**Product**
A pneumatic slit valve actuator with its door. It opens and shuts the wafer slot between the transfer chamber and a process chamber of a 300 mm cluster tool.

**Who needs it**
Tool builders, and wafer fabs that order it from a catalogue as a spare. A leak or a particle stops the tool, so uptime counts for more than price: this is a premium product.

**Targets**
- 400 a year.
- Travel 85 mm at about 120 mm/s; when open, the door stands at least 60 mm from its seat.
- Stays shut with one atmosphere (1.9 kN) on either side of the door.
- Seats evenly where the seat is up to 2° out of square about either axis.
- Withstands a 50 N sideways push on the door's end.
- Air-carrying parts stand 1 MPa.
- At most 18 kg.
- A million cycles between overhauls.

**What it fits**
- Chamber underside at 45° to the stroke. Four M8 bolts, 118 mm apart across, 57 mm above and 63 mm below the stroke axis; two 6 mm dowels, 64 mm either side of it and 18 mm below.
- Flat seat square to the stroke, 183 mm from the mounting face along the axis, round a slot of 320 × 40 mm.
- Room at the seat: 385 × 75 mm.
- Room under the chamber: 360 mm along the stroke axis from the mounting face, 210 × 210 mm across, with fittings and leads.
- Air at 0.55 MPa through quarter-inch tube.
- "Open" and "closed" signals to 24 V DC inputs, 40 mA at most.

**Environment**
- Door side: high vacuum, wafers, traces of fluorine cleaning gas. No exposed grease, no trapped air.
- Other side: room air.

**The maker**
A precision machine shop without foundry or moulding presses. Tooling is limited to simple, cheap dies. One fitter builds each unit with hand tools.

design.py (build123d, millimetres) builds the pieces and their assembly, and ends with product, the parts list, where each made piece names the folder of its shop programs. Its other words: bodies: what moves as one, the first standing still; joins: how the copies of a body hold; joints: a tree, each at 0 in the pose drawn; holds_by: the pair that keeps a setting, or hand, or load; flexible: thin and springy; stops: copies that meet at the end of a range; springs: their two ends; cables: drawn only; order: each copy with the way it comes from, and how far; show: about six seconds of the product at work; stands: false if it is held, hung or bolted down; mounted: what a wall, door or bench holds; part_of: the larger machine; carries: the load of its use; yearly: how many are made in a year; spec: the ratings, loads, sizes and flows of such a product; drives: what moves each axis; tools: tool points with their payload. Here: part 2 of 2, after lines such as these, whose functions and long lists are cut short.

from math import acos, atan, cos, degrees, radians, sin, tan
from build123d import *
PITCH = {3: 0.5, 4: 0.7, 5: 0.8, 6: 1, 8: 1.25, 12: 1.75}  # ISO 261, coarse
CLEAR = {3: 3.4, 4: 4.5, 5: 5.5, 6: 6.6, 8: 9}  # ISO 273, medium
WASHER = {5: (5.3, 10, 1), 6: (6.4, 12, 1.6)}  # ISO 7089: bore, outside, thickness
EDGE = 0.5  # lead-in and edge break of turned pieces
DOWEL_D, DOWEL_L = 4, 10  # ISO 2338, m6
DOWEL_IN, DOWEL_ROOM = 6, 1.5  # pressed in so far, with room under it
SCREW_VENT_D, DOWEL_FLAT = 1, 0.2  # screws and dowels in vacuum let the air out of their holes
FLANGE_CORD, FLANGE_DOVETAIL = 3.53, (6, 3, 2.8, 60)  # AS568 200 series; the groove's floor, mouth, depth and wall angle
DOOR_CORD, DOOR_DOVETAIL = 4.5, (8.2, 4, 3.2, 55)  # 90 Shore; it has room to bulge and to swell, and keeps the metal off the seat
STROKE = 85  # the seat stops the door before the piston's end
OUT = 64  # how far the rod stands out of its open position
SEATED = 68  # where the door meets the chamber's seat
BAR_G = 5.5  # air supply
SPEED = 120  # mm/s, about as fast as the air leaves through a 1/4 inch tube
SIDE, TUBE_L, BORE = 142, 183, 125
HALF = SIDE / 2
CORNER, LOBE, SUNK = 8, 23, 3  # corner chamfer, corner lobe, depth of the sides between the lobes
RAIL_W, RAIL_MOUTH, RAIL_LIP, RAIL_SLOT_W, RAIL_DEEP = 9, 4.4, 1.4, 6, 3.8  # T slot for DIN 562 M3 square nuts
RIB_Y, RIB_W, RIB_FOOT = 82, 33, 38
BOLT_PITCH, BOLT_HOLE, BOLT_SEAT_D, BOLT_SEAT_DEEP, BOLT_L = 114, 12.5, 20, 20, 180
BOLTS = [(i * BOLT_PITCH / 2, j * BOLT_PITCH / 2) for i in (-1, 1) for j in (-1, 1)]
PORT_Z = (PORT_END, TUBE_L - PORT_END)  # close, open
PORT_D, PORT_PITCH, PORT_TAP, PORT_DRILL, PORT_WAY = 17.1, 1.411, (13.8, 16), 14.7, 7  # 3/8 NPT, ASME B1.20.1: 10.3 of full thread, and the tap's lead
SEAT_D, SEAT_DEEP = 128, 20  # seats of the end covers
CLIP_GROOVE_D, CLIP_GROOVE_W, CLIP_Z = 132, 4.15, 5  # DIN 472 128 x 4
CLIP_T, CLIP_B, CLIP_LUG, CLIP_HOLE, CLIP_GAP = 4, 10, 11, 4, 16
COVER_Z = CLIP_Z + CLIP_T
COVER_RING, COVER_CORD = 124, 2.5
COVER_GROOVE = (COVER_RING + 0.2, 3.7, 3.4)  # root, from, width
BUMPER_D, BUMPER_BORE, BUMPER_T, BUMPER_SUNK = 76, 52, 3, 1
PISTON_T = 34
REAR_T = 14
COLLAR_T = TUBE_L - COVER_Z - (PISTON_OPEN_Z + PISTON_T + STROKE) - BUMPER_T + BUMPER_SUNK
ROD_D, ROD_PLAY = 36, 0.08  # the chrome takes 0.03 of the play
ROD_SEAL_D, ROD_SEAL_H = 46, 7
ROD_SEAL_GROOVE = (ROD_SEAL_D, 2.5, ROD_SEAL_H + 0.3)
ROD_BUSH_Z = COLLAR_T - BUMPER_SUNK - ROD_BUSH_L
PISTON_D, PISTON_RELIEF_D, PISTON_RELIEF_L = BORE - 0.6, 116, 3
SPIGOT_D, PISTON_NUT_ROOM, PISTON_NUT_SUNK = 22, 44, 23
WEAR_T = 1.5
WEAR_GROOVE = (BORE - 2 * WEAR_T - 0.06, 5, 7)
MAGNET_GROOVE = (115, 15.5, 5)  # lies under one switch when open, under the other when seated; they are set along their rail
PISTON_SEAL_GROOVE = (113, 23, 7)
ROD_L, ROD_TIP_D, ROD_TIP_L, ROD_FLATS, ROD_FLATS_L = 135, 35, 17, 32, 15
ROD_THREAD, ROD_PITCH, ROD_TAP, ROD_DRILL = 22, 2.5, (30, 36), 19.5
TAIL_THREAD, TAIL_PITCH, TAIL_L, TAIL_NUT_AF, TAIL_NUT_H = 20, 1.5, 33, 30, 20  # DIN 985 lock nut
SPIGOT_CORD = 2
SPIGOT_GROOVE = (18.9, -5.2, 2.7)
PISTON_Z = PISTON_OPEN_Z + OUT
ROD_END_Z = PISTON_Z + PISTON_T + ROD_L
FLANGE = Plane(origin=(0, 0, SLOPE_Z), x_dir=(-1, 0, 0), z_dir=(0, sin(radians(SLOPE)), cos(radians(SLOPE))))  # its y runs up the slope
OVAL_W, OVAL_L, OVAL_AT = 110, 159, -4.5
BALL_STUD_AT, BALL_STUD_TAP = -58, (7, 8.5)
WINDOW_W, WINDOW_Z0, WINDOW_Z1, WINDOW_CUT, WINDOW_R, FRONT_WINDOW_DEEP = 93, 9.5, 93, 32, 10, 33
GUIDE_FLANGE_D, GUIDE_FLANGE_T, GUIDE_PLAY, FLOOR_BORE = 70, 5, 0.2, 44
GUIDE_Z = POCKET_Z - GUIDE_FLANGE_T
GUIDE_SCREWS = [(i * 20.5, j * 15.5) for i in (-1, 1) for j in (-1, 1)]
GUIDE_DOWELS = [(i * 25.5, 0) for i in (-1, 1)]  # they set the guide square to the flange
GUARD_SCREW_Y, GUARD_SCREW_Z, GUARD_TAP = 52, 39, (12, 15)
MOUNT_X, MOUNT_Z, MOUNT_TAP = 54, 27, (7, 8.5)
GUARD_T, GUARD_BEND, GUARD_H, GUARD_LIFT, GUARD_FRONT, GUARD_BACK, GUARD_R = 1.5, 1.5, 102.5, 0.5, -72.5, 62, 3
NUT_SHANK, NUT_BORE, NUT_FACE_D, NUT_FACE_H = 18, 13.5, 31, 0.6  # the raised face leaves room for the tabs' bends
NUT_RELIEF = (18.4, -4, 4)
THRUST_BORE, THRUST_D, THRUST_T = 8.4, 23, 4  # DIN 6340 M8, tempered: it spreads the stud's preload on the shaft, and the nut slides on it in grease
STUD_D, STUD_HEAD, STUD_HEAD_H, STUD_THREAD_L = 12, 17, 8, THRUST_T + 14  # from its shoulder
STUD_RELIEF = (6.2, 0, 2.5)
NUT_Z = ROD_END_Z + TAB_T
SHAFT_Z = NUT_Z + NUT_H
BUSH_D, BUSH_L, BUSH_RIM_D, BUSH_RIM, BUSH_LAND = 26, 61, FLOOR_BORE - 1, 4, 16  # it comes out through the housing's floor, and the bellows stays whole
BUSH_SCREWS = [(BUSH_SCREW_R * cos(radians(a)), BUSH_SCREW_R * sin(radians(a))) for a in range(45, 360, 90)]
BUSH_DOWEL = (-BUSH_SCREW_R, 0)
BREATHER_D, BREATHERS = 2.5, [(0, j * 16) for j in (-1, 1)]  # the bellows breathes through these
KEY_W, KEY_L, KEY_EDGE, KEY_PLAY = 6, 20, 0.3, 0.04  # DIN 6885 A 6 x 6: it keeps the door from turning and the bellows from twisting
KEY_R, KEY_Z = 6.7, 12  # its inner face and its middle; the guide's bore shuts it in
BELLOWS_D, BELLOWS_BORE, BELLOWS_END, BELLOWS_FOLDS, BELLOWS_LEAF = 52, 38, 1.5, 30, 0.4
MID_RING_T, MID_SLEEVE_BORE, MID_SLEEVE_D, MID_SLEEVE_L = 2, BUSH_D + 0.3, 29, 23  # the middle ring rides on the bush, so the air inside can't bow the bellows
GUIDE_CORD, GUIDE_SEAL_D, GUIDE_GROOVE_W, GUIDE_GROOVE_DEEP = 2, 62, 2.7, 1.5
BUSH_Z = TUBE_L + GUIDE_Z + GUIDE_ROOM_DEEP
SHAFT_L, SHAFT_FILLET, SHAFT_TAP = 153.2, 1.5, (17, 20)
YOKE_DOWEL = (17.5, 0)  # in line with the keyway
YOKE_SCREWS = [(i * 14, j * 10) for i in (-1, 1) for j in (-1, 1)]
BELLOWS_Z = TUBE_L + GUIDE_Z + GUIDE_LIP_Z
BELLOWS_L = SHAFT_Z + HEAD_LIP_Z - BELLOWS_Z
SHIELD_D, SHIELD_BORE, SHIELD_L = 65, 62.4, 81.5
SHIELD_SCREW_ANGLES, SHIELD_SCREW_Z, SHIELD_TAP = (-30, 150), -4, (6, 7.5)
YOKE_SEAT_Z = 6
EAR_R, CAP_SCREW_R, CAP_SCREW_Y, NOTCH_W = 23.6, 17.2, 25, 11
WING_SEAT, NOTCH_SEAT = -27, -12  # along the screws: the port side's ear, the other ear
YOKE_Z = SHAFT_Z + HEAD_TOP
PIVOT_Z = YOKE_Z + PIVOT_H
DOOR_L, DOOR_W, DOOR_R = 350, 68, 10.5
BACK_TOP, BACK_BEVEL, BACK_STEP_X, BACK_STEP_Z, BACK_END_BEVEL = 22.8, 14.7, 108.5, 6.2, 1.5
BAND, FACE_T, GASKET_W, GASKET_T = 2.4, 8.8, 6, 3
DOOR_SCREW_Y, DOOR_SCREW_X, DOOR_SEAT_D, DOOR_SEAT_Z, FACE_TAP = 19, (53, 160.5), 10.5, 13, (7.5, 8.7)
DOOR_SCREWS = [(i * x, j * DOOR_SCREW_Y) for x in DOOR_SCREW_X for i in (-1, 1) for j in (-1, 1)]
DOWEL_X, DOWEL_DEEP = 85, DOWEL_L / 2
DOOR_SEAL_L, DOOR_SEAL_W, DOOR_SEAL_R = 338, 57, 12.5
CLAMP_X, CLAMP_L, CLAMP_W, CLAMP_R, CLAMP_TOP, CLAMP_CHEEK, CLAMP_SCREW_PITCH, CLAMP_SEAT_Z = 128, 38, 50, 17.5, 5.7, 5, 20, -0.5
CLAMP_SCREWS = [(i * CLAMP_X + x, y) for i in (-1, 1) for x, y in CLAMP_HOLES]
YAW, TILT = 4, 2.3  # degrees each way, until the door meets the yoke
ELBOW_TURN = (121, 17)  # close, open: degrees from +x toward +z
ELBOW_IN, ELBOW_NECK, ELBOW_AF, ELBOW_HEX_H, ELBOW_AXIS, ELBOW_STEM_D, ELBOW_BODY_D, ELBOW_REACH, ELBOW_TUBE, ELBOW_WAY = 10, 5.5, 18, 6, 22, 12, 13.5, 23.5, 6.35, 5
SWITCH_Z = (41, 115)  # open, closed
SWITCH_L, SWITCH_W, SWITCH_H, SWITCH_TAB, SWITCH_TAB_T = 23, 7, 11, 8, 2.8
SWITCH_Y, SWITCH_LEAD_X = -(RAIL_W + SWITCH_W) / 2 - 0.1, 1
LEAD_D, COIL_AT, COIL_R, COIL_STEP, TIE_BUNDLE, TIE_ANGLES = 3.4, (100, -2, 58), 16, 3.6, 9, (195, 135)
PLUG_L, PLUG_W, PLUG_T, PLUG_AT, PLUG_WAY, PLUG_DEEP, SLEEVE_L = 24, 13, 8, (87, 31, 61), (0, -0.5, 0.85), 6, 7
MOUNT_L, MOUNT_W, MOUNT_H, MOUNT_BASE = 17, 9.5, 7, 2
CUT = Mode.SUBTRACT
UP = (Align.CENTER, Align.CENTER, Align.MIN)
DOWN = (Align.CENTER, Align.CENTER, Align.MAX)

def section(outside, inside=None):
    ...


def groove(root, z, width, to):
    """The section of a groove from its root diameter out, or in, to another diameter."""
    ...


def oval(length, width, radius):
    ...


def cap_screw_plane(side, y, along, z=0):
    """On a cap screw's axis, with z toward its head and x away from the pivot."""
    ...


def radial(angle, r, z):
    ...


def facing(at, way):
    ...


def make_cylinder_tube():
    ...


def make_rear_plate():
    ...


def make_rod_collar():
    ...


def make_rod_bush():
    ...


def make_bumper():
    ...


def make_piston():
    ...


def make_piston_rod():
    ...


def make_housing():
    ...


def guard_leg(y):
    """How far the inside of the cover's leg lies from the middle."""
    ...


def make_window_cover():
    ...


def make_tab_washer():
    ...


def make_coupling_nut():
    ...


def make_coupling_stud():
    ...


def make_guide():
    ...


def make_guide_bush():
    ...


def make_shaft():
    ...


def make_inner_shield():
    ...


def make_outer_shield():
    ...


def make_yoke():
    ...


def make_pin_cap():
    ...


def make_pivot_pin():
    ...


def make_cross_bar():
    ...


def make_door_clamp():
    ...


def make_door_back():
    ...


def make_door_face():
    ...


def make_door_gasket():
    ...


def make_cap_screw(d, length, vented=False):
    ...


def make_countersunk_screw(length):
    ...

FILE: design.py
def make_key():
    with BuildPart() as key:
        with BuildSketch():
            SlotOverall(KEY_L, KEY_W)
        extrude(amount=KEY_W)
        chamfer(key.edges().group_by(Axis.Z)[0] + key.edges().group_by(Axis.Z)[-1], KEY_EDGE)
    return key.part


def make_pan_screw(length):
    with BuildPart() as screw:
        revolve(section([(3, -length, 0.36), (3, 0), (5.6, 0), (5.6, 2.4, 1.2)]), Axis.Z)
        with Locations((0, 0, 2.4)), PolarLocations(0, 2, angular_range=180):
            Box(3, 0.7, 1.4, align=DOWN, mode=CUT)
    return screw.part


def make_ring(bore, outside, high):
    with BuildPart() as ring:
        Cylinder(outside / 2, high, align=UP)
        Hole(bore / 2)
    return ring.part


def make_o_ring(bore, cord):
    with BuildPart() as ring:
        Torus((bore + cord) / 2, cord / 2)
    return ring.part


def make_oval_ring(cord, length, width, radius):
    path = oval(length, width, radius)
    with BuildPart() as ring:
        with BuildSketch(Plane(path @ 0, z_dir=path % 0)):
            Circle(cord / 2)
        sweep(path=path)
    return ring.part


def make_retaining_ring():
    outer = CLIP_GROOVE_D / 2
    with BuildPart() as ring:
        with BuildSketch():
            Circle(outer)
            with Locations((0, -0.2 * CLIP_B)):
                Circle(outer - 0.8 * CLIP_B, mode=CUT)
            with Locations(*[(i * (CLIP_GAP + CLIP_LUG) / 2, CLIP_LUG * 0.7 - outer) for i in (-1, 1)]):
                Circle(CLIP_LUG / 2)
                Circle(CLIP_HOLE / 2, mode=CUT)
            Rectangle(CLIP_GAP + 1, 2 * outer, align=(Align.CENTER, Align.MAX), mode=CUT)
        extrude(amount=CLIP_T)
    return ring.part


def make_piston_nut():
    with BuildPart() as nut:
        revolve(section([(TAIL_NUT_AF + 5, 0, 2), (TAIL_NUT_AF + 5, TAIL_NUT_H, 2)], [(TAIL_THREAD, 0), (TAIL_THREAD, TAIL_NUT_H)]), Axis.Z)
        with BuildSketch():
            RegularPolygon(TAIL_NUT_AF / 2, 6, major_radius=False)
        extrude(amount=TAIL_NUT_H, mode=Mode.INTERSECT)
        revolve(groove(TAIL_NUT_AF - 1, 0, 0.3 * TAIL_NUT_H, PISTON_NUT_ROOM), Axis.Z, mode=CUT)  # the collar that holds its nylon ring
    return nut.part


def make_piston_seal():
    root, _, width = PISTON_SEAL_GROOVE
    with BuildPart() as seal:  # a ring with one blunt lip, drawn free, so it overlaps the bore
        revolve(section([(BORE - 4, 0.6), (BORE + 1.2, width / 2 - 1), (BORE + 1.2, width / 2 + 1), (BORE - 4, width - 0.6)], [(root - 0.2, 0.6, 0.8), (root - 0.2, width - 0.6, 0.8)]), Axis.Z)
    return seal.part


def make_rod_seal():
    middle = (ROD_D + ROD_SEAL_D) / 2
    with BuildPart() as seal:  # U cup, its lips toward +z, drawn free, so they overlap the rod and the seat
        revolve(section([(ROD_SEAL_D - 0.4, 0, 0.3), (ROD_SEAL_D - 0.4, 3), (ROD_SEAL_D + 0.6, ROD_SEAL_H - 1), (ROD_SEAL_D - 1, ROD_SEAL_H), (middle + 2, ROD_SEAL_H), (middle, 4)],
                        [(ROD_D + 0.4, 0, 0.3), (ROD_D + 0.4, 3), (ROD_D - 0.6, ROD_SEAL_H - 1), (ROD_D + 1, ROD_SEAL_H), (middle - 2, ROD_SEAL_H)]), Axis.Z)
    return seal.part


def make_bellows():
    step = (BELLOWS_L - 2 * BELLOWS_END) / (2 * BELLOWS_FOLDS)
    folds = [((BELLOWS_BORE + 1, BELLOWS_D)[k % 2], BELLOWS_END + k * step) for k in range(2 * BELLOWS_FOLDS + 1)]
    wall, ring = 2 * BELLOWS_LEAF * (BELLOWS_D - BELLOWS_BORE) / 2 / step, (BELLOWS_L - MID_RING_T) / 2
    with BuildPart() as bellows:  # diaphragms between two weld rings, and a middle ring with its sleeve
        revolve(section([(BELLOWS_D, 0), (BELLOWS_D, BELLOWS_END), *folds, (BELLOWS_D, BELLOWS_L - BELLOWS_END), (BELLOWS_D, BELLOWS_L)],
                        [(BELLOWS_BORE, 0, 0.3), *[(max(d - wall, BELLOWS_BORE), z) for d, z in folds], (BELLOWS_BORE, BELLOWS_L, 0.3)]), Axis.Z)
        revolve(section([(MID_SLEEVE_D, ring - MID_SLEEVE_L), (MID_SLEEVE_D, ring), (BELLOWS_D, ring), (BELLOWS_D, ring + MID_RING_T)],
                        [(MID_SLEEVE_BORE, ring - MID_SLEEVE_L, EDGE), (MID_SLEEVE_BORE, ring + MID_RING_T, EDGE)]), Axis.Z)
        with Locations(*BREATHERS):
            Hole(BREATHER_D / 2)
    return bellows.part


def make_dowel(vented=False):
    with BuildPart() as dowel:
        revolve(section([(DOWEL_D, 0, 0.4), (DOWEL_D, DOWEL_L, 0.4)]), Axis.Z)
        if vented:
            with Locations((DOWEL_D - DOWEL_FLAT, 0)):
                Box(DOWEL_D, DOWEL_D, DOWEL_L, align=UP, mode=CUT)
    return dowel.part


def make_ball_stud():
    with BuildPart() as stud:
        with BuildSketch():
            RegularPolygon(7 / 2, 6, major_radius=False)
        extrude(amount=2.5)
        Cylinder(4 / 2, 5.5, align=DOWN)
        Cylinder(3.5 / 2, 14, align=UP)
        with Locations((0, 0, 14)):
            Sphere(6.35 / 2)
        Hole(SCREW_VENT_D / 2)
    return stud.part


def make_elbow_stud():
    with BuildPart() as stud:
        revolve(section([(PORT_D, -ELBOW_IN, 0.8), (PORT_D, ELBOW_NECK), (ELBOW_AF + 2, ELBOW_NECK, EDGE), (ELBOW_AF + 2, ELBOW_NECK + ELBOW_HEX_H, 1),
                         (ELBOW_WAY + 3, ELBOW_NECK + ELBOW_HEX_H), (ELBOW_WAY + 3, ELBOW_NECK + ELBOW_HEX_H + 4)]), Axis.Z)
        with BuildSketch():
            RegularPolygon(ELBOW_AF / 2, 6, major_radius=False)
        extrude(amount=ELBOW_AXIS, both=True, mode=Mode.INTERSECT)
        Hole(ELBOW_WAY / 2)
    return stud.part


def make_elbow_body():
    foot, mouth = ELBOW_NECK + ELBOW_HEX_H, ELBOW_REACH - 2.5
    with BuildPart() as body:
        with Locations((0, 0, foot)):
            Cylinder(ELBOW_STEM_D / 2, ELBOW_AXIS - foot, align=UP)
        with Locations(facing((0, 0, ELBOW_AXIS), (1, 0, 0))):
            Sphere(ELBOW_STEM_D / 2)
            Cylinder(ELBOW_STEM_D / 2 - 0.1, mouth, align=UP)
        with Locations(facing((mouth, 0, ELBOW_AXIS), (1, 0, 0))):
            Cylinder(ELBOW_BODY_D / 2, 13, align=DOWN)
            Cylinder(ELBOW_TUBE / 2 + 1, 5, align=DOWN, mode=CUT)
            Cylinder(ELBOW_TUBE / 2, 15, align=DOWN, mode=CUT)  # 1/4 inch tube
            Cylinder(ELBOW_WAY / 2, mouth + 1, align=DOWN, mode=CUT)
            with Locations((0, 0, -3)):
                Cylinder(ELBOW_TUBE / 2 + 2, 1.6, align=DOWN, mode=CUT)  # holds the collar's claws
        with Locations((0, 0, foot)):
            Cylinder(ELBOW_WAY / 2 + 1.5, 4, align=UP, mode=CUT)
            Cylinder(ELBOW_WAY / 2 - 0.1, ELBOW_AXIS - foot + 1, align=UP, mode=CUT)
    return body.part


def make_elbow_collar():
    with BuildPart() as collar:
        with Locations(facing((ELBOW_REACH, 0, ELBOW_AXIS), (1, 0, 0))):
            Cylinder(ELBOW_BODY_D / 2 - 0.3, 1.8, align=DOWN)
            Cylinder(ELBOW_TUBE / 2 + 1, 7, align=DOWN)
            with Locations((0, 0, -5.5)):
                Cylinder(ELBOW_TUBE / 2 + 2, 1.5, align=DOWN)
            Hole(ELBOW_TUBE / 2)
    return collar.part


def make_switch():
    with BuildPart() as switch:  # the origin is where its screw meets the rail
        with Locations((-SWITCH_TAB / 2, SWITCH_Y, -SUNK)):
            Box(SWITCH_L, SWITCH_W, SWITCH_H, align=(Align.MIN, Align.CENTER, Align.MIN))
        chamfer(switch.edges().group_by(Axis.Z)[-1], 0.6)
        Box(SWITCH_TAB, RAIL_W + 1, SWITCH_TAB_T, align=UP)
        Hole(CLEAR[3] / 2)
    return switch.part


def make_rail_nut():
    with BuildPart() as nut:
        Box(5.5, 5.5, 1.8, align=DOWN)
        Hole(3 / 2)
    return nut.part

def make_plug():
    with BuildPart() as plug:  # the lead enters at z = 0
        Box(PLUG_T, PLUG_W, PLUG_L * 0.6, align=DOWN)
        Box(PLUG_T - 1.5, PLUG_W - 1.5, PLUG_L, align=DOWN)
        with Locations((0, PLUG_W / 2, -PLUG_L * 0.4)):
            Box(3, 3, PLUG_L * 0.4, align=DOWN)  # latch and key
        with Locations((0, 0, -PLUG_L)), GridLocations(0, 5, 1, 2):
            Cylinder(1.8, PLUG_L / 2, align=UP, mode=CUT)
        Cylinder(LEAD_D / 2, PLUG_DEEP, align=DOWN, mode=CUT)
    return plug.part


def make_cable_tie():
    r = TIE_BUNDLE / 2
    with BuildPart() as tie:
        Cylinder(r + 1, 2.5)
        with Locations((r + 2.3, 0)):
            Box(4.6, 5, 4.7)
        Hole(r)
    return tie.part


def make_tie_mount():
    with BuildPart() as mount:
        with BuildSketch():
            RectangleRounded(MOUNT_L, MOUNT_W, 2)
        extrude(amount=MOUNT_H)
        with Locations((0, 0, MOUNT_BASE)):
            Box(7, MOUNT_W, MOUNT_H, align=UP, mode=CUT)
        with Locations((0, 0, MOUNT_BASE + 1)):
            Box(MOUNT_L, 5.5, 2.2, align=UP, mode=CUT)  # the tie's way
        Hole(CLEAR[3] / 2)
    return mount.part


# ================================================================ air ports and switch leads
PORT_PLANES = [Plane((0, -RIB_Y, z), x_dir=(cos(radians(a)), 0, sin(radians(a))), z_dir=(0, -1, 0)) for z, a in zip(PORT_Z, ELBOW_TURN)]
SWITCH_PLANES = [Plane((HALF, 0, z), x_dir=(0, 0, way), z_dir=(1, 0, 0)) for z, way in zip(SWITCH_Z, (1, -1))]
PLUG_PLANES = [Plane(Vector(PLUG_AT) + Vector(k * (PLUG_T + 0.5), 0, 0), x_dir=(1, 0, 0), z_dir=PLUG_WAY) for k in (0, 1)]


def on_coil(angle, r=COIL_R, x=0):
    """A point of the coiled leads, and their way there; the angle runs from +y toward +z."""
    c, s = cos(radians(angle)), sin(radians(angle))
    return Vector(COIL_AT) + Vector(x, r * c, r * s), Vector(0, s, -c)


def lead(k):
    """From switch k about one and a half times round the coil, the second turn outside the first, and into its plug."""
    start = SWITCH_PLANES[k].from_local_coords((SWITCH_LEAD_X, SWITCH_Y, SWITCH_H - SUNK))
    first, approach = ((-135, [(Vector(88, 8, 42), Vector(1, -0.2, 0))]), (-45, [(Vector(91, -2, 100), Vector(1, 0.7, -1.6)), (Vector(102, 9, 78), Vector(0.3, 0.4, -1))]))[k]
    turns = [on_coil(a, COIL_R + COIL_STEP * (min(max((-a - 270) / 180, 0), 1) - 0.5), COIL_STEP * (k - 0.5)) for a in range(first, -631, -45)]
    plug = PLUG_PLANES[k]
    leave = [(plug.from_local_coords((0, 0, z)), -plug.z_dir) for z in (SLEEVE_L + 2, -PLUG_DEEP)]
    return [["frame", list(at), list(way.normalized())] for at, way in [(start, Vector(1, 0, -0.5 * k)), *approach, *turns, *leave]]


if __name__ == "__main__":
    on_housing, flipped = Pos(0, 0, TUBE_L), Rot(180, 0, 0)
    rear, collar = Pos(0, 0, COVER_Z), Pos(0, 0, TUBE_L - COVER_Z) * flipped
    piston, rod = Pos(0, 0, PISTON_Z), Pos(0, 0, PISTON_Z + PISTON_T)
    guide, yoke, pivot = on_housing * Pos(0, 0, GUIDE_Z), Pos(0, 0, YOKE_Z), Pos(0, 0, PIVOT_Z)
    flange, face = on_housing * FLANGE.location, pivot * Pos(0, 0, BACK_TOP)
    ports = [plane.location for plane in PORT_PLANES]
    sides = [on_housing * facing((i * (guard_leg(GUARD_SCREW_Y) + GUARD_T), GUARD_SCREW_Y, GUARD_SCREW_Z), (i, 0, 0)).location for i in (-1, 1)]
    mounts = [on_housing * Plane((i * MOUNT_X, HALF, MOUNT_Z), x_dir=(1, 0, 0), z_dir=(0, 1, 0)).location for i in (-1, 1)]
    wings = [pivot * cap_screw_plane(i, -CAP_SCREW_Y, WING_SEAT).location for i in (-1, 1)]
    notches = [pivot * cap_screw_plane(i, CAP_SCREW_Y, NOTCH_SEAT).location for i in (-1, 1)]
    switches = [plane.location for plane in SWITCH_PLANES]
    ties = [Plane(on_coil(a)[0], x_dir=(1, 0, 0), z_dir=on_coil(a)[1]).location for a in TIE_ANGLES]
    cover_groove = Pos(0, 0, COVER_GROOVE[1] + COVER_GROOVE[2] / 2)
    bush = Pos(0, 0, BUSH_Z)
    dowels = [*[guide * Pos(x, y) for x, y in GUIDE_DOWELS], bush * Pos(*BUSH_DOWEL), yoke * Pos(*YOKE_DOWEL)]

    bumper, cover_ring, clip = make_bumper(), make_o_ring(COVER_RING, COVER_CORD), make_retaining_ring()
    cap, clamp, dowel, vented_dowel = make_pin_cap(), make_door_clamp(), make_dowel(), make_dowel(vented=True)
    bolt, m4x12, m6x12 = make_cap_screw(12, BOLT_L), make_cap_screw(4, 12), make_cap_screw(6, 12)
    m3x6, m5x12, m5x16, m5x20, m5x35 = (make_cap_screw(d, length, vented=True) for d, length in ((3, 6), (5, 12), (5, 16), (5, 20), (5, 35)))
    sunk10, pan6, pan8 = make_countersunk_screw(10), make_pan_screw(6), make_pan_screw(8)
    washer5, washer6 = make_ring(*WASHER[5]), make_ring(*WASHER[6])
    elbow_stud, elbow_body, elbow_collar = make_elbow_stud(), make_elbow_body(), make_elbow_collar()
    switch, rail_nut, plug, sleeve, tie, mount = make_switch(), make_rail_nut(), make_plug(), make_ring(LEAD_D, LEAD_D + 1.6, SLEEVE_L), make_cable_tie(), make_tie_mount()

    assembly = Compound(children=[
        Location() * make_cylinder_tube(),  # Cylinder tube-1
        rear * make_rear_plate(),  # Rear plate-1
        collar * make_rod_collar(),  # Rod collar-1
        collar * Pos(0, 0, ROD_BUSH_Z) * make_rod_bush(),  # Rod bush-1
        collar * Pos(0, 0, ROD_SEAL_GROOVE[1]) * make_rod_seal(),  # Rod seal-1
        *[end * Pos(0, 0, t - BUMPER_SUNK) * bumper for end, t in ((rear, REAR_T), (collar, COLLAR_T))],  # Bumper
        *[end * cover_groove * cover_ring for end in (rear, collar)],  # Cover O-ring
        *[end * Pos(0, 0, -CLIP_T) * clip for end in (rear, collar)],  # Retaining ring
        piston * make_piston(),  # Piston-1
        piston * Pos(0, 0, WEAR_GROOVE[1] + 0.05) * make_ring(WEAR_GROOVE[0], WEAR_GROOVE[0] + 2 * WEAR_T, WEAR_GROOVE[2] - 0.1),  # Wear ring-1
        piston * Pos(0, 0, MAGNET_GROOVE[1] + 0.05) * make_ring(MAGNET_GROOVE[0], PISTON_D - 0.4, MAGNET_GROOVE[2] - 0.1),  # Piston magnet-1
        piston * Pos(0, 0, PISTON_SEAL_GROOVE[1]) * make_piston_seal(),  # Piston seal-1
        piston * Pos(0, 0, PISTON_NUT_SUNK - TAIL_NUT_H) * make_piston_nut(),  # Piston nut-1
        rod * make_piston_rod(),  # Piston rod-1
        rod * Pos(0, 0, SPIGOT_GROOVE[1] + SPIGOT_GROOVE[2] / 2) * make_o_ring(18.5, SPIGOT_CORD),  # Rod O-ring-1
        *[Pos(x, y, BOLT_SEAT_DEEP) * flipped * bolt for x, y in BOLTS],  # Cylinder bolt
        on_housing * make_housing(),  # Housing-1
        flange * Pos(0, OVAL_AT, FLANGE_CORD / 2 - FLANGE_DOVETAIL[2]) * make_oval_ring(FLANGE_CORD, OVAL_W, OVAL_L, OVAL_W / 2),  # Flange O-ring-1
        flange * Pos(0, BALL_STUD_AT) * make_ball_stud(),  # Ball stud-1
        on_housing * Pos(0, 0, GUARD_LIFT) * make_window_cover(),  # Window cover-1
        *[side * washer6 for side in sides],  # Cover washer
        *[side * Pos(0, 0, WASHER[6][2]) * m6x12 for side in sides],  # Cover screw
        Pos(0, 0, ROD_END_Z) * make_tab_washer(),  # Tab washer-1
        Pos(0, 0, NUT_Z) * make_coupling_nut(),  # Coupling nut-1
        Pos(0, 0, SHAFT_Z - THRUST_T) * make_ring(THRUST_BORE, THRUST_D, THRUST_T),  # Thrust washer-1
        Pos(0, 0, SHAFT_Z - THRUST_T) * make_coupling_stud(),  # Coupling stud-1
        guide * make_guide(),  # Guide-1
        guide * Pos(0, 0, GUIDE_GROOVE_DEEP / 2) * make_o_ring(GUIDE_SEAL_D - GUIDE_CORD, GUIDE_CORD),  # Guide O-ring-1
        bush * make_guide_bush(),  # Guide bush-1
        bush * Pos(KEY_R, 0, KEY_Z) * Rot(Y=90) * make_key(),  # Guide key-1
        *[bush * Pos(x, y, -BUSH_RIM) * flipped * sunk10 for x, y in BUSH_SCREWS],  # Bush screw
        *[place * Pos(0, 0, DOWEL_IN - DOWEL_L) * dowel for place in dowels],  # Dowel
        *[on_housing * Pos(x, y, WINDOW_Z1) * flipped * m4x12 for x, y in GUIDE_SCREWS],  # Guide screw
        Pos(0, 0, SHAFT_Z) * make_shaft(),  # Shaft-1
        Pos(0, 0, BELLOWS_Z) * make_bellows(),  # Bellows-1
        guide * Pos(0, 0, GUIDE_FLANGE_T) * make_inner_shield(),  # Inner shield-1
        yoke * Rot(Z=SHIELD_SCREW_ANGLES[0]) * make_outer_shield(),  # Outer shield-1
        *[yoke * radial(a, SHIELD_D / 2, SHIELD_SCREW_Z).location * m3x6 for a in SHIELD_SCREW_ANGLES],  # Shield screw
        yoke * make_yoke(),  # Yoke-1
        *[yoke * Pos(x, y, YOKE_SEAT_Z) * m5x12 for x, y in YOKE_SCREWS],  # Yoke screw
        *[pivot * Pos(0, j * CAP_SCREW_Y) * cap for j in (-1, 1)],  # Pin cap
        *[seat * washer5 for seat in wings + notches],  # Cap washer
        *[seat * Pos(0, 0, WASHER[5][2]) * m5x35 for seat in wings],  # Long cap screw
        *[seat * Pos(0, 0, WASHER[5][2]) * m5x20 for seat in notches],  # Short cap screw
        pivot * Rot(X=90) * make_pivot_pin(),  # Pivot pin-1
        pivot * Rot(Y=90) * make_cross_bar(),  # Cross bar-1
        pivot * make_door_back(),  # Door back-1
        face * make_door_face(),  # Door face-1
        face * Pos(0, 0, (BAND - GASKET_T) / 2) * make_door_gasket(),  # Door gasket-1
        face * Pos(0, 0, BAND + FACE_T + DOOR_CORD / 2 - DOOR_DOVETAIL[2]) * make_oval_ring(DOOR_CORD, DOOR_SEAL_L, DOOR_SEAL_W, DOOR_SEAL_R),  # Door O-ring-1
        *[face * Pos(i * DOWEL_X, 0, -DOWEL_DEEP) * vented_dowel for i in (-1, 1)],  # Door dowel
        *[pivot * Pos(x, y, DOOR_SEAT_Z) * flipped * m5x16 for x, y in DOOR_SCREWS],  # Door screw
        *[pivot * Pos(i * CLAMP_X, 0) * clamp for i in (-1, 1)],  # Door clamp
        *[pivot * Pos(x, y, CLAMP_SEAT_Z) * flipped * m5x16 for x, y in CLAMP_SCREWS],  # Clamp screw
        *[port * elbow_stud for port in ports],  # Elbow stud
        *[port * elbow_body for port in ports],  # Elbow body
        *[port * elbow_collar for port in ports],  # Elbow collar
        *[place * switch for place in switches],  # Switch
        *[place * Pos(0, 0, -RAIL_LIP) * rail_nut for place in switches],  # Rail nut
        *[place * Pos(0, 0, SWITCH_TAB_T) * pan6 for place in switches],  # Switch screw
        *[plane.location * plug for plane in PLUG_PLANES],  # Plug
        *[plane.location * Pos(0, 0, 1.5) * sleeve for plane in PLUG_PLANES],  # Lead sleeve
        *[place * tie for place in ties],  # Cable tie
        *[place * mount for place in mounts],  # Tie mount
        *[place * Pos(0, 0, MOUNT_BASE) * pan8 for place in mounts],  # Mount screw
    ])


# ================================================================ product
def copies(name, count):
    return [f"{name}-{k}" for k in range(1, count + 1)]


def thread(male, d, pitch, start, end):
    return {"male": male, "d": d, "pitch": pitch, "from": [0, 0, start], "to": [0, 0, end]}


def made(folder, material, finish, **more):
    return {"folder": folder, "material": material, "finish": finish, **more}


def screw(name):
    return {"bought": name, "finish": "stainless steel"}


def vented(d, length):
    """A screw for vacuum: drilled through, and plated so that it doesn't gall."""
    return screw(f"ISO4762 M{d}x{length}, vented, silver-plated")


def seal(name, compound, grams):
    return {"bought": name, "material": f"rubber {compound}", "finish": "black rubber", "grams": grams}


def put(names, way=None, travel=30):
    names = [names] if isinstance(names, str) else names
    return {"put": names, "from": list(way), "travel": travel} if way else {"put": names}


def laid(names, how):
    return {"put": [names] if isinstance(names, str) else names, "in_place": how}


ALU, STAINLESS, TEMPERED, BRIGHT = "aluminium 6061-T6", "stainless steel 304", "stainless steel 420", "stainless steel"
ELBOW = "push-in elbow 3/8 NPT, 1/4 inch tube, swivelling, 10 bar"
ABOVE, BELOW, FRONT, BEHIND, RIGHT, LEFT = (0, 0, 1), (0, 0, -1), (0, -1, 0), (0, 1, 0), (1, 0, 0), (-1, 0, 0)
CLOSING_N, OPENING_N = (round(BAR_G / 10 * 3.1416 / 4 * area) for area in (BORE ** 2, BORE ** 2 - ROD_D ** 2))
PIVOT = [0, 0, PIVOT_Z]
DOOR_TOP = PIVOT_Z + BACK_TOP + BAND + FACE_T

product = {
    "name": "Slit valve actuator with door",
    "yearly": 400,
    "part_of": "wafer cluster tool",
    "pieces": {
        "Cylinder tube": made("cylinder_tube", "aluminium 6063-T6", "anodised aluminium"),
        "Rear plate": made("rear_plate", ALU, "aluminium"),
        "Rod collar": made("rod_collar", ALU, "aluminium"),
        "Rod bush": made("rod_bush", "phosphor bronze", "bronze"),
        "Bumper": made("bumper", "rubber NBR", "black rubber"),
        "Piston": made("piston", ALU, "aluminium"),
        "Piston rod": made("piston_rod", "steel C45", "chrome", threads=[thread(False, ROD_THREAD, ROD_PITCH, ROD_L, ROD_L - ROD_TAP[0])]),
        "Housing": made("housing", ALU, "aluminium"),
        "Window cover": made("window_cover", STAINLESS, BRIGHT),
        "Tab washer": made("tab_washer", STAINLESS, BRIGHT, set=True),  # it goes in flat; four tabs are bent once the nut is tight
        "Coupling nut": made("coupling_nut", STAINLESS, BRIGHT, threads=[thread(True, ROD_THREAD, ROD_PITCH, -NUT_SHANK, NUT_RELIEF[1])]),
        "Coupling stud": made("coupling_stud", "alloy steel 42CrMo4", "blackened steel", threads=[thread(True, 8, PITCH[8], STUD_THREAD_L, STUD_RELIEF[2])]),
        "Guide": made("guide", STAINLESS, BRIGHT),
        "Guide bush": made("guide_bush", "phosphor bronze", "bronze"),
        "Shaft": made("shaft", STAINLESS, "chrome", threads=[thread(False, 8, PITCH[8], 0, SHAFT_TAP[0])]),
        "Inner shield": made("inner_shield", ALU, "polished aluminium"),
        "Outer shield": made("outer_shield", ALU, "polished aluminium"),
        "Yoke": made("yoke", STAINLESS, BRIGHT),
        "Pin cap": made("pin_cap", STAINLESS, BRIGHT),
        "Pivot pin": made("pivot_pin", TEMPERED, BRIGHT),
        "Cross bar": made("cross_bar", TEMPERED, BRIGHT),
        "Door clamp": made("door_clamp", STAINLESS, BRIGHT),
        "Door back": made("door_back", ALU, "aluminium"),
        "Door face": made("door_face", ALU, "aluminium"),
        "Door gasket": made("door_gasket", "rubber FKM", "black rubber"),
        "Bellows": {"bought": "edge-welded bellows 52 x 38, AM350 0.15, 85 stroke, 1.9 N/mm, 1 bar inside, with 304 weld rings and a guided middle ring",
                    "material": STAINLESS, "finish": BRIGHT, "grams": 255, "flexible": True},
        "Rod seal": seal("pneumatic rod lip seal 36 x 46 x 7, NBR", "NBR", 4),
        "Piston seal": seal("pneumatic piston seal 125 x 113 x 6, double acting, NBR", "NBR", 13),
        "Cover O-ring": seal(f"ORING {COVER_RING}x{COVER_CORD}", "NBR", 2.4),
        "Rod O-ring": seal("ORING 18.5x2", "NBR", 0.3),
        "Guide O-ring": seal("ORING 60x2", "FKM", 1.1),
        "Flange O-ring": seal("O-ring AS568-253, 136.1 x 3.53, FKM", "FKM", 8),
        "Door O-ring": seal(f"O-ring 238 x {DOOR_CORD}, perfluoroelastomer, 90 Shore A", "FKM", 24),  # FFKM is taken as FKM
        "Wear ring": {"bought": "piston guide band 125 x 7 x 1.5, split", "material": "PTFE", "finish": "brown plastic", "grams": 9, "flexible": True},
        "Piston magnet": {"bought": "rubber-bonded magnet strip 5 x 4.5, for a 125 piston", "material": "rubber NBR", "finish": "dark grey rubber", "grams": 30},
        "Retaining ring": {"bought": f"bore circlip DIN 472 {SEAT_D} x {CLIP_T}, groove {CLIP_GROOVE_D} x {CLIP_GROOVE_W}", "material": "spring steel", "finish": "blackened steel", "grams": 98},
        "Piston nut": {"bought": "lock nut DIN 985 M20 x 1.5", "material": "mild steel S235", "finish": "zinc steel", "grams": 65,
                       "threads": [thread(False, TAIL_THREAD, TAIL_PITCH, TAIL_NUT_H, 0)]},
        "Cylinder bolt": {"bought": f"ISO4762 M12x{BOLT_L}"},
        "Ball stud": {"bought": "ball stud M4, 6.35 ball, vented", "material": STAINLESS, "finish": BRIGHT, "grams": 3, "threads": [thread(True, 4, PITCH[4], 0, -5.5)]},
        "Cover washer": screw("ISO7089 M6"),
        "Cover screw": screw("ISO4762 M6x12"),
        "Guide screw": screw("ISO4762 M4x12"),
        "Bush screw": screw("ISO10642 M3x10"),
        "Dowel": screw(f"ISO2338 {DOWEL_D}x{DOWEL_L}"),
        "Guide key": {"bought": f"parallel key DIN6885 A {KEY_W} x {KEY_W} x {KEY_L}, steel C45", "material": "steel C45", "finish": "bright steel", "grams": 5.3},
        "Thrust washer": {"bought": "heavy washer DIN 6340 8.4 x 23 x 4, hardened and tempered", "material": "steel C45", "finish": "blackened steel", "grams": 11},
        "Shield screw": vented(3, 6),
        "Yoke screw": vented(5, 12),
        "Cap washer": screw("ISO7089 M5"),
        "Long cap screw": vented(5, 35),
        "Short cap screw": vented(5, 20),
        "Door dowel": screw(f"ISO2338 {DOWEL_D}x{DOWEL_L}, with a vent flat"),
        "Door screw": vented(5, 16),
        "Clamp screw": vented(5, 16),
        "Switch screw": screw("ISO7045 M3x6"),
        "Mount screw": screw("ISO7045 M3x8"),
        "Rail nut": {"bought": "square nut DIN 562 M3", "material": "mild steel S235", "finish": "zinc steel", "grams": 0.3, "threads": [thread(False, 3, PITCH[3], 0, -1.8)]},
        "Elbow stud": {"bought": ELBOW, "material": "brass", "finish": "brass", "grams": 28, "threads": [thread(True, PORT_D, PORT_PITCH, ELBOW_NECK, -ELBOW_IN)]},
        "Elbow body": {"bought": ELBOW, "material": "PBT", "finish": "#dcdad2 plastic", "grams": 4},
        "Elbow collar": {"bought": ELBOW, "material": "acetal (POM)", "finish": "#e8552c plastic", "grams": 0.4},
        "Switch": {"bought": "reed auto switch, rail mount, 24 V DC 40 mA, two-wire lead", "material": "PBT", "finish": "black plastic", "grams": 10},
        "Plug": {"bought": "two-pole keyed plug, 5 mm pitch, 250 V 5 A", "material": "PA6", "finish": "#7a2a20 plastic", "grams": 2},
        "Lead sleeve": {"bought": "heat-shrink sleeve 4.8", "material": "HDPE", "finish": "dark grey plastic", "grams": 0.1},
        "Cable tie": {"bought": "cable tie 2.5 x 100, nylon, 80 N", "material": "PA6", "finish": "black plastic", "grams": 0.3, "flexible": True},
        "Tie mount": {"bought": "cable tie saddle mount, M3", "material": "PA6", "finish": "#e6e4d8 plastic", "grams": 0.7},
    },
    "bodies": {
        "frame": ["Cylinder tube-1", "Housing-1"],
        "ram": ["Piston-1", "Wear ring-1", "Piston magnet-1", "Piston seal-1", "Piston nut-1", "Piston rod-1", "Rod O-ring-1", "Tab washer-1", "Coupling nut-1",
                "Thrust washer-1", "Coupling stud-1", "Shaft-1", "Bellows-1", "Outer shield-1", "Yoke-1", "Dowel-4", *copies("Shield screw", 2), *copies("Yoke screw", 4), *copies("Pin cap", 2),
                *copies("Cap washer", 4), *copies("Long cap screw", 2), *copies("Short cap screw", 2)],
        "cross": ["Pivot pin-1", "Cross bar-1"],
        "door": ["Door back-1", "Door face-1", "Door gasket-1", "Door O-ring-1", *copies("Door dowel", 2), *copies("Door screw", 8), *copies("Door clamp", 2), *copies("Clamp screw", 8)],
    },
    "joins": [
        ["Rod bush-1", "Rod collar-1", "press"],
        *[[name, "Cylinder tube-1", "snap"] for name in copies("Retaining ring", 2)],  # no barb: pliers close them and they spring into their grooves
        ["Bumper-1", "Rear plate-1", "glue"],
        ["Bumper-2", "Rod collar-1", "glue"],
        ["Guide key-1", "Guide bush-1", "press"],
        ["Bellows-1", "Shaft-1", "weld"],
        ["Inner shield-1", "Guide-1", "press"],
        ["Pivot pin-1", "Cross bar-1", "press"],
        *[[name, "Guide-1", "press"] for name in copies("Dowel", 3)],
        ["Dowel-4", "Yoke-1", "press"],
        *[[name, "Door face-1", "press"] for name in copies("Door dowel", 2)],
        ["Coupling stud-1", "Shaft-1", "glue"],  # thread adhesive, tightened to 20 N m
    ],
    "joints": [
        {"name": "stroke", "type": "slide", "on": "frame", "moves": "ram", "at": [0, 0, PISTON_Z], "axis": [0, 0, 1], "range": [-OUT, STROKE - OUT]},
        {"name": "door yaw", "type": "hinge", "on": "ram", "moves": "cross", "at": PIVOT, "axis": [0, 1, 0], "range": [-YAW, YAW], "holds_by": ["Pin cap-1", "Pivot pin-1"]},
        {"name": "door pitch", "type": "hinge", "on": "cross", "moves": "door", "at": PIVOT, "axis": [1, 0, 0], "range": [-TILT, TILT], "holds_by": ["Door clamp-1", "Cross bar-1"]},
    ],
    "stops": [
        {"joint": "stroke", "at": -OUT, "between": ["Piston-1", "Bumper-1"]},
        {"joint": "stroke", "at": STROKE - OUT, "between": ["Piston-1", "Bumper-2"]},
    ],
    "springs": [{"copy": "Bellows-1", "from": ["frame", [0, 0, BELLOWS_Z]], "to": ["ram", [0, 0, BELLOWS_Z + BELLOWS_L]]}],
    "drives": [{"joint": "stroke", "by": ["Cylinder tube-1", "Piston-1"], "rated": OPENING_N, "peak": CLOSING_N, "speed": SPEED}],
    "tools": [{"on": "Door face-1", "at": [0, 0, DOOR_TOP], "payload_kg": 195}],
    # Air: 0.55 MPa from the tool's valve manifold, by 1/4 inch tube to the two elbows; the lower one closes the door, the upper one opens it.
    # 24 V DC from the tool's controller, 40 mA at most in each lead: the lower switch gives "open", the upper one "closed",
    # each by its own two-core lead and keyed plug. The valves, the interlocks and the stop button are the tool's.
    "cables": [{"d": LEAD_D, "finish": "light grey plastic", "through": lead(k)} for k in (0, 1)],
    "order": [
        put("Cylinder tube-1"),
        {"group": "rod", "steps": [put("Piston rod-1"), put("Rod O-ring-1", BELOW)]},
        {"group": "piston", "steps": [
            put("Piston-1"), laid("Piston magnet-1", "wound"), laid("Wear ring-1", "opened"), put("Piston seal-1", ABOVE),
            put("@rod", ABOVE, 40), put("Piston nut-1", BELOW)]},
        {"group": "collar", "steps": [put("Rod collar-1"), put("Rod bush-1", BELOW), put("Rod seal-1", ABOVE), put("Cover O-ring-2", ABOVE), put("Bumper-2", BELOW)]},
        {"group": "rear", "steps": [put("Rear plate-1"), put("Cover O-ring-1", BELOW), put("Bumper-1", ABOVE)]},
        put("@piston", ABOVE, 110), put("@collar", ABOVE, 120), put("Retaining ring-2", ABOVE), put("@rear", BELOW, 40), put("Retaining ring-1", BELOW),
        # Pilots, bush and key hold the bellows centred and untwisted while it is welded; after the leak test the bush is drawn, greased and put back
        {"group": "bush", "steps": [put("Guide bush-1"), put("Guide key-1", RIGHT)]},
        {"group": "bellows unit", "steps": [
            put("Guide-1"), put(copies("Dowel", 3), BELOW), put("Bellows-1", ABOVE), put("@bush", BELOW, 90), put(copies("Bush screw", 4), BELOW),
            put("Shaft-1", ABOVE, 170), put("Guide O-ring-1", BELOW)]},
        {"group": "coupling", "steps": [put("Coupling nut-1"), put("Coupling stud-1", BELOW, 60), put("Thrust washer-1", ABOVE)]},
        # A straight key tightens the stud through the housing's base, and the guide's key takes the torque
        {"group": "head", "steps": [
            put("Housing-1"), put("@bellows unit", ABOVE, 130), put(copies("Guide screw", 4), BELOW, 110), put("@coupling", BELOW, 110), put("Inner shield-1", ABOVE, 170)]},
        # The head comes down as its nut is spun into the rod through the windows; the flat washer leaves the rod's flats free for the second spanner
        put("Tab washer-1", ABOVE), put("@head", ABOVE, 100), put(copies("Cylinder bolt", 4), BELOW, 210),
        {"group": "yoke", "steps": [
            put("Yoke-1"), put("Dowel-4", BELOW), put("Outer shield-1", BELOW),
            *[put(f"Shield screw-{k + 1}", radial(a, 1, 0).z_dir) for k, a in enumerate(SHIELD_SCREW_ANGLES)]]},
        put("@yoke", ABOVE, 110), put(copies("Yoke screw", 4), ABOVE, 70),
        {"group": "cross", "steps": [put("Cross bar-1"), put("Pivot pin-1", FRONT, 60)]},
        put("@cross", ABOVE, 40), put(copies("Pin cap", 2), ABOVE),
        *[put(name, cap_screw_plane(side, 0, 0).z_dir, 45) for side, k in ((-1, 1), (1, 2))
          for name in (f"Cap washer-{k}", f"Long cap screw-{k}", f"Cap washer-{k + 2}", f"Short cap screw-{k}")],
        {"group": "door", "steps": [
            put("Door face-1"), put(copies("Door dowel", 2), BELOW), put("Door gasket-1", BELOW), put("Door back-1", BELOW), put(copies("Door screw", 8), BELOW, 40),
            put("Door O-ring-1", ABOVE)]},
        put("@door", ABOVE, 40), put(copies("Door clamp", 2), BELOW), put(copies("Clamp screw", 8), BELOW, 40),
        *[put([f"Elbow {part}-{k}" for part in ("stud", "body", "collar")], FRONT) for k in (1, 2)],
        put("Rail nut-2", BELOW, 130), put("Rail nut-1", BELOW, 60), put(copies("Switch", 2), RIGHT), put(copies("Switch screw", 2), RIGHT, 12),
        laid(copies("Lead sleeve", 2), "threaded"), put(copies("Plug", 2), -PLUG_PLANES[0].z_dir), laid(copies("Cable tie", 2), "tied"),
        put(copies("Tie mount", 2), BEHIND), put(copies("Mount screw", 2), BEHIND),
        put("Ball stud-1", FLANGE.z_dir, 10), put("Flange O-ring-1", FLANGE.z_dir, 10),
        put("Window cover-1", FRONT, 150), put("Cover washer-1", LEFT), put("Cover screw-1", LEFT), put("Cover washer-2", RIGHT), put("Cover screw-2", RIGHT),
    ],
    "show": [
        {"move": {"door yaw": 3, "door pitch": 0}, "seconds": 0.5},  # the gimbal is set once, by hand, with its screws loose
        {"move": {"door yaw": 0, "door pitch": -2}, "seconds": 0.5},
        {"move": {"door pitch": 0, "stroke": SEATED - OUT}, "seconds": 0.5},
        {"move": {"stroke": -OUT}, "seconds": 1.2},  # open: a wafer passes
        {"move": {"stroke": SEATED - OUT}, "seconds": 1.2},  # closed
        {"move": {"stroke": -OUT}, "seconds": 1.1},
        {"move": {"stroke": 0}, "seconds": 1},
    ],
    "carries": [{"on": ["Door face-1"], "newtons": CLOSING_N}],
    "stands": False,
    "mounted": ["Housing-1"],  # by its flange, under the transfer chamber
    "spec": {
        "grams": 16100,
        "size": [DOOR_L, None, DOOR_TOP], "volts": 24,
        "work": [{"drive": "stroke", "by": "fluid", "out": "stroke", "travel": STROKE, "newtons": 1900, "rated": OPENING_N}],
        "loads": [{"in": "Cylinder tube-1", "bar": 10},
                  {"on": "Door back-1", "newtons": 50, "way": [0, 1, 0], "at": [DOOR_L / 2 - DOOR_R, -DOOR_W / 2, PIVOT_Z + BACK_TOP - 3]}],  # a hand on the door's end: the key takes it
        # each air way ends in its room of the cylinder, and the same way vents it
        "flows": [{"of": "air", "bar": BAR_G, "in": list(port.from_local_coords((ELBOW_REACH - 4, 0, ELBOW_AXIS))), "out": [0, -BORE / 3, room], "bore": 4}
                  for port, room in zip(PORT_PLANES, (PISTON_Z - 10, PISTON_Z + PISTON_T + 10))],
    },
}
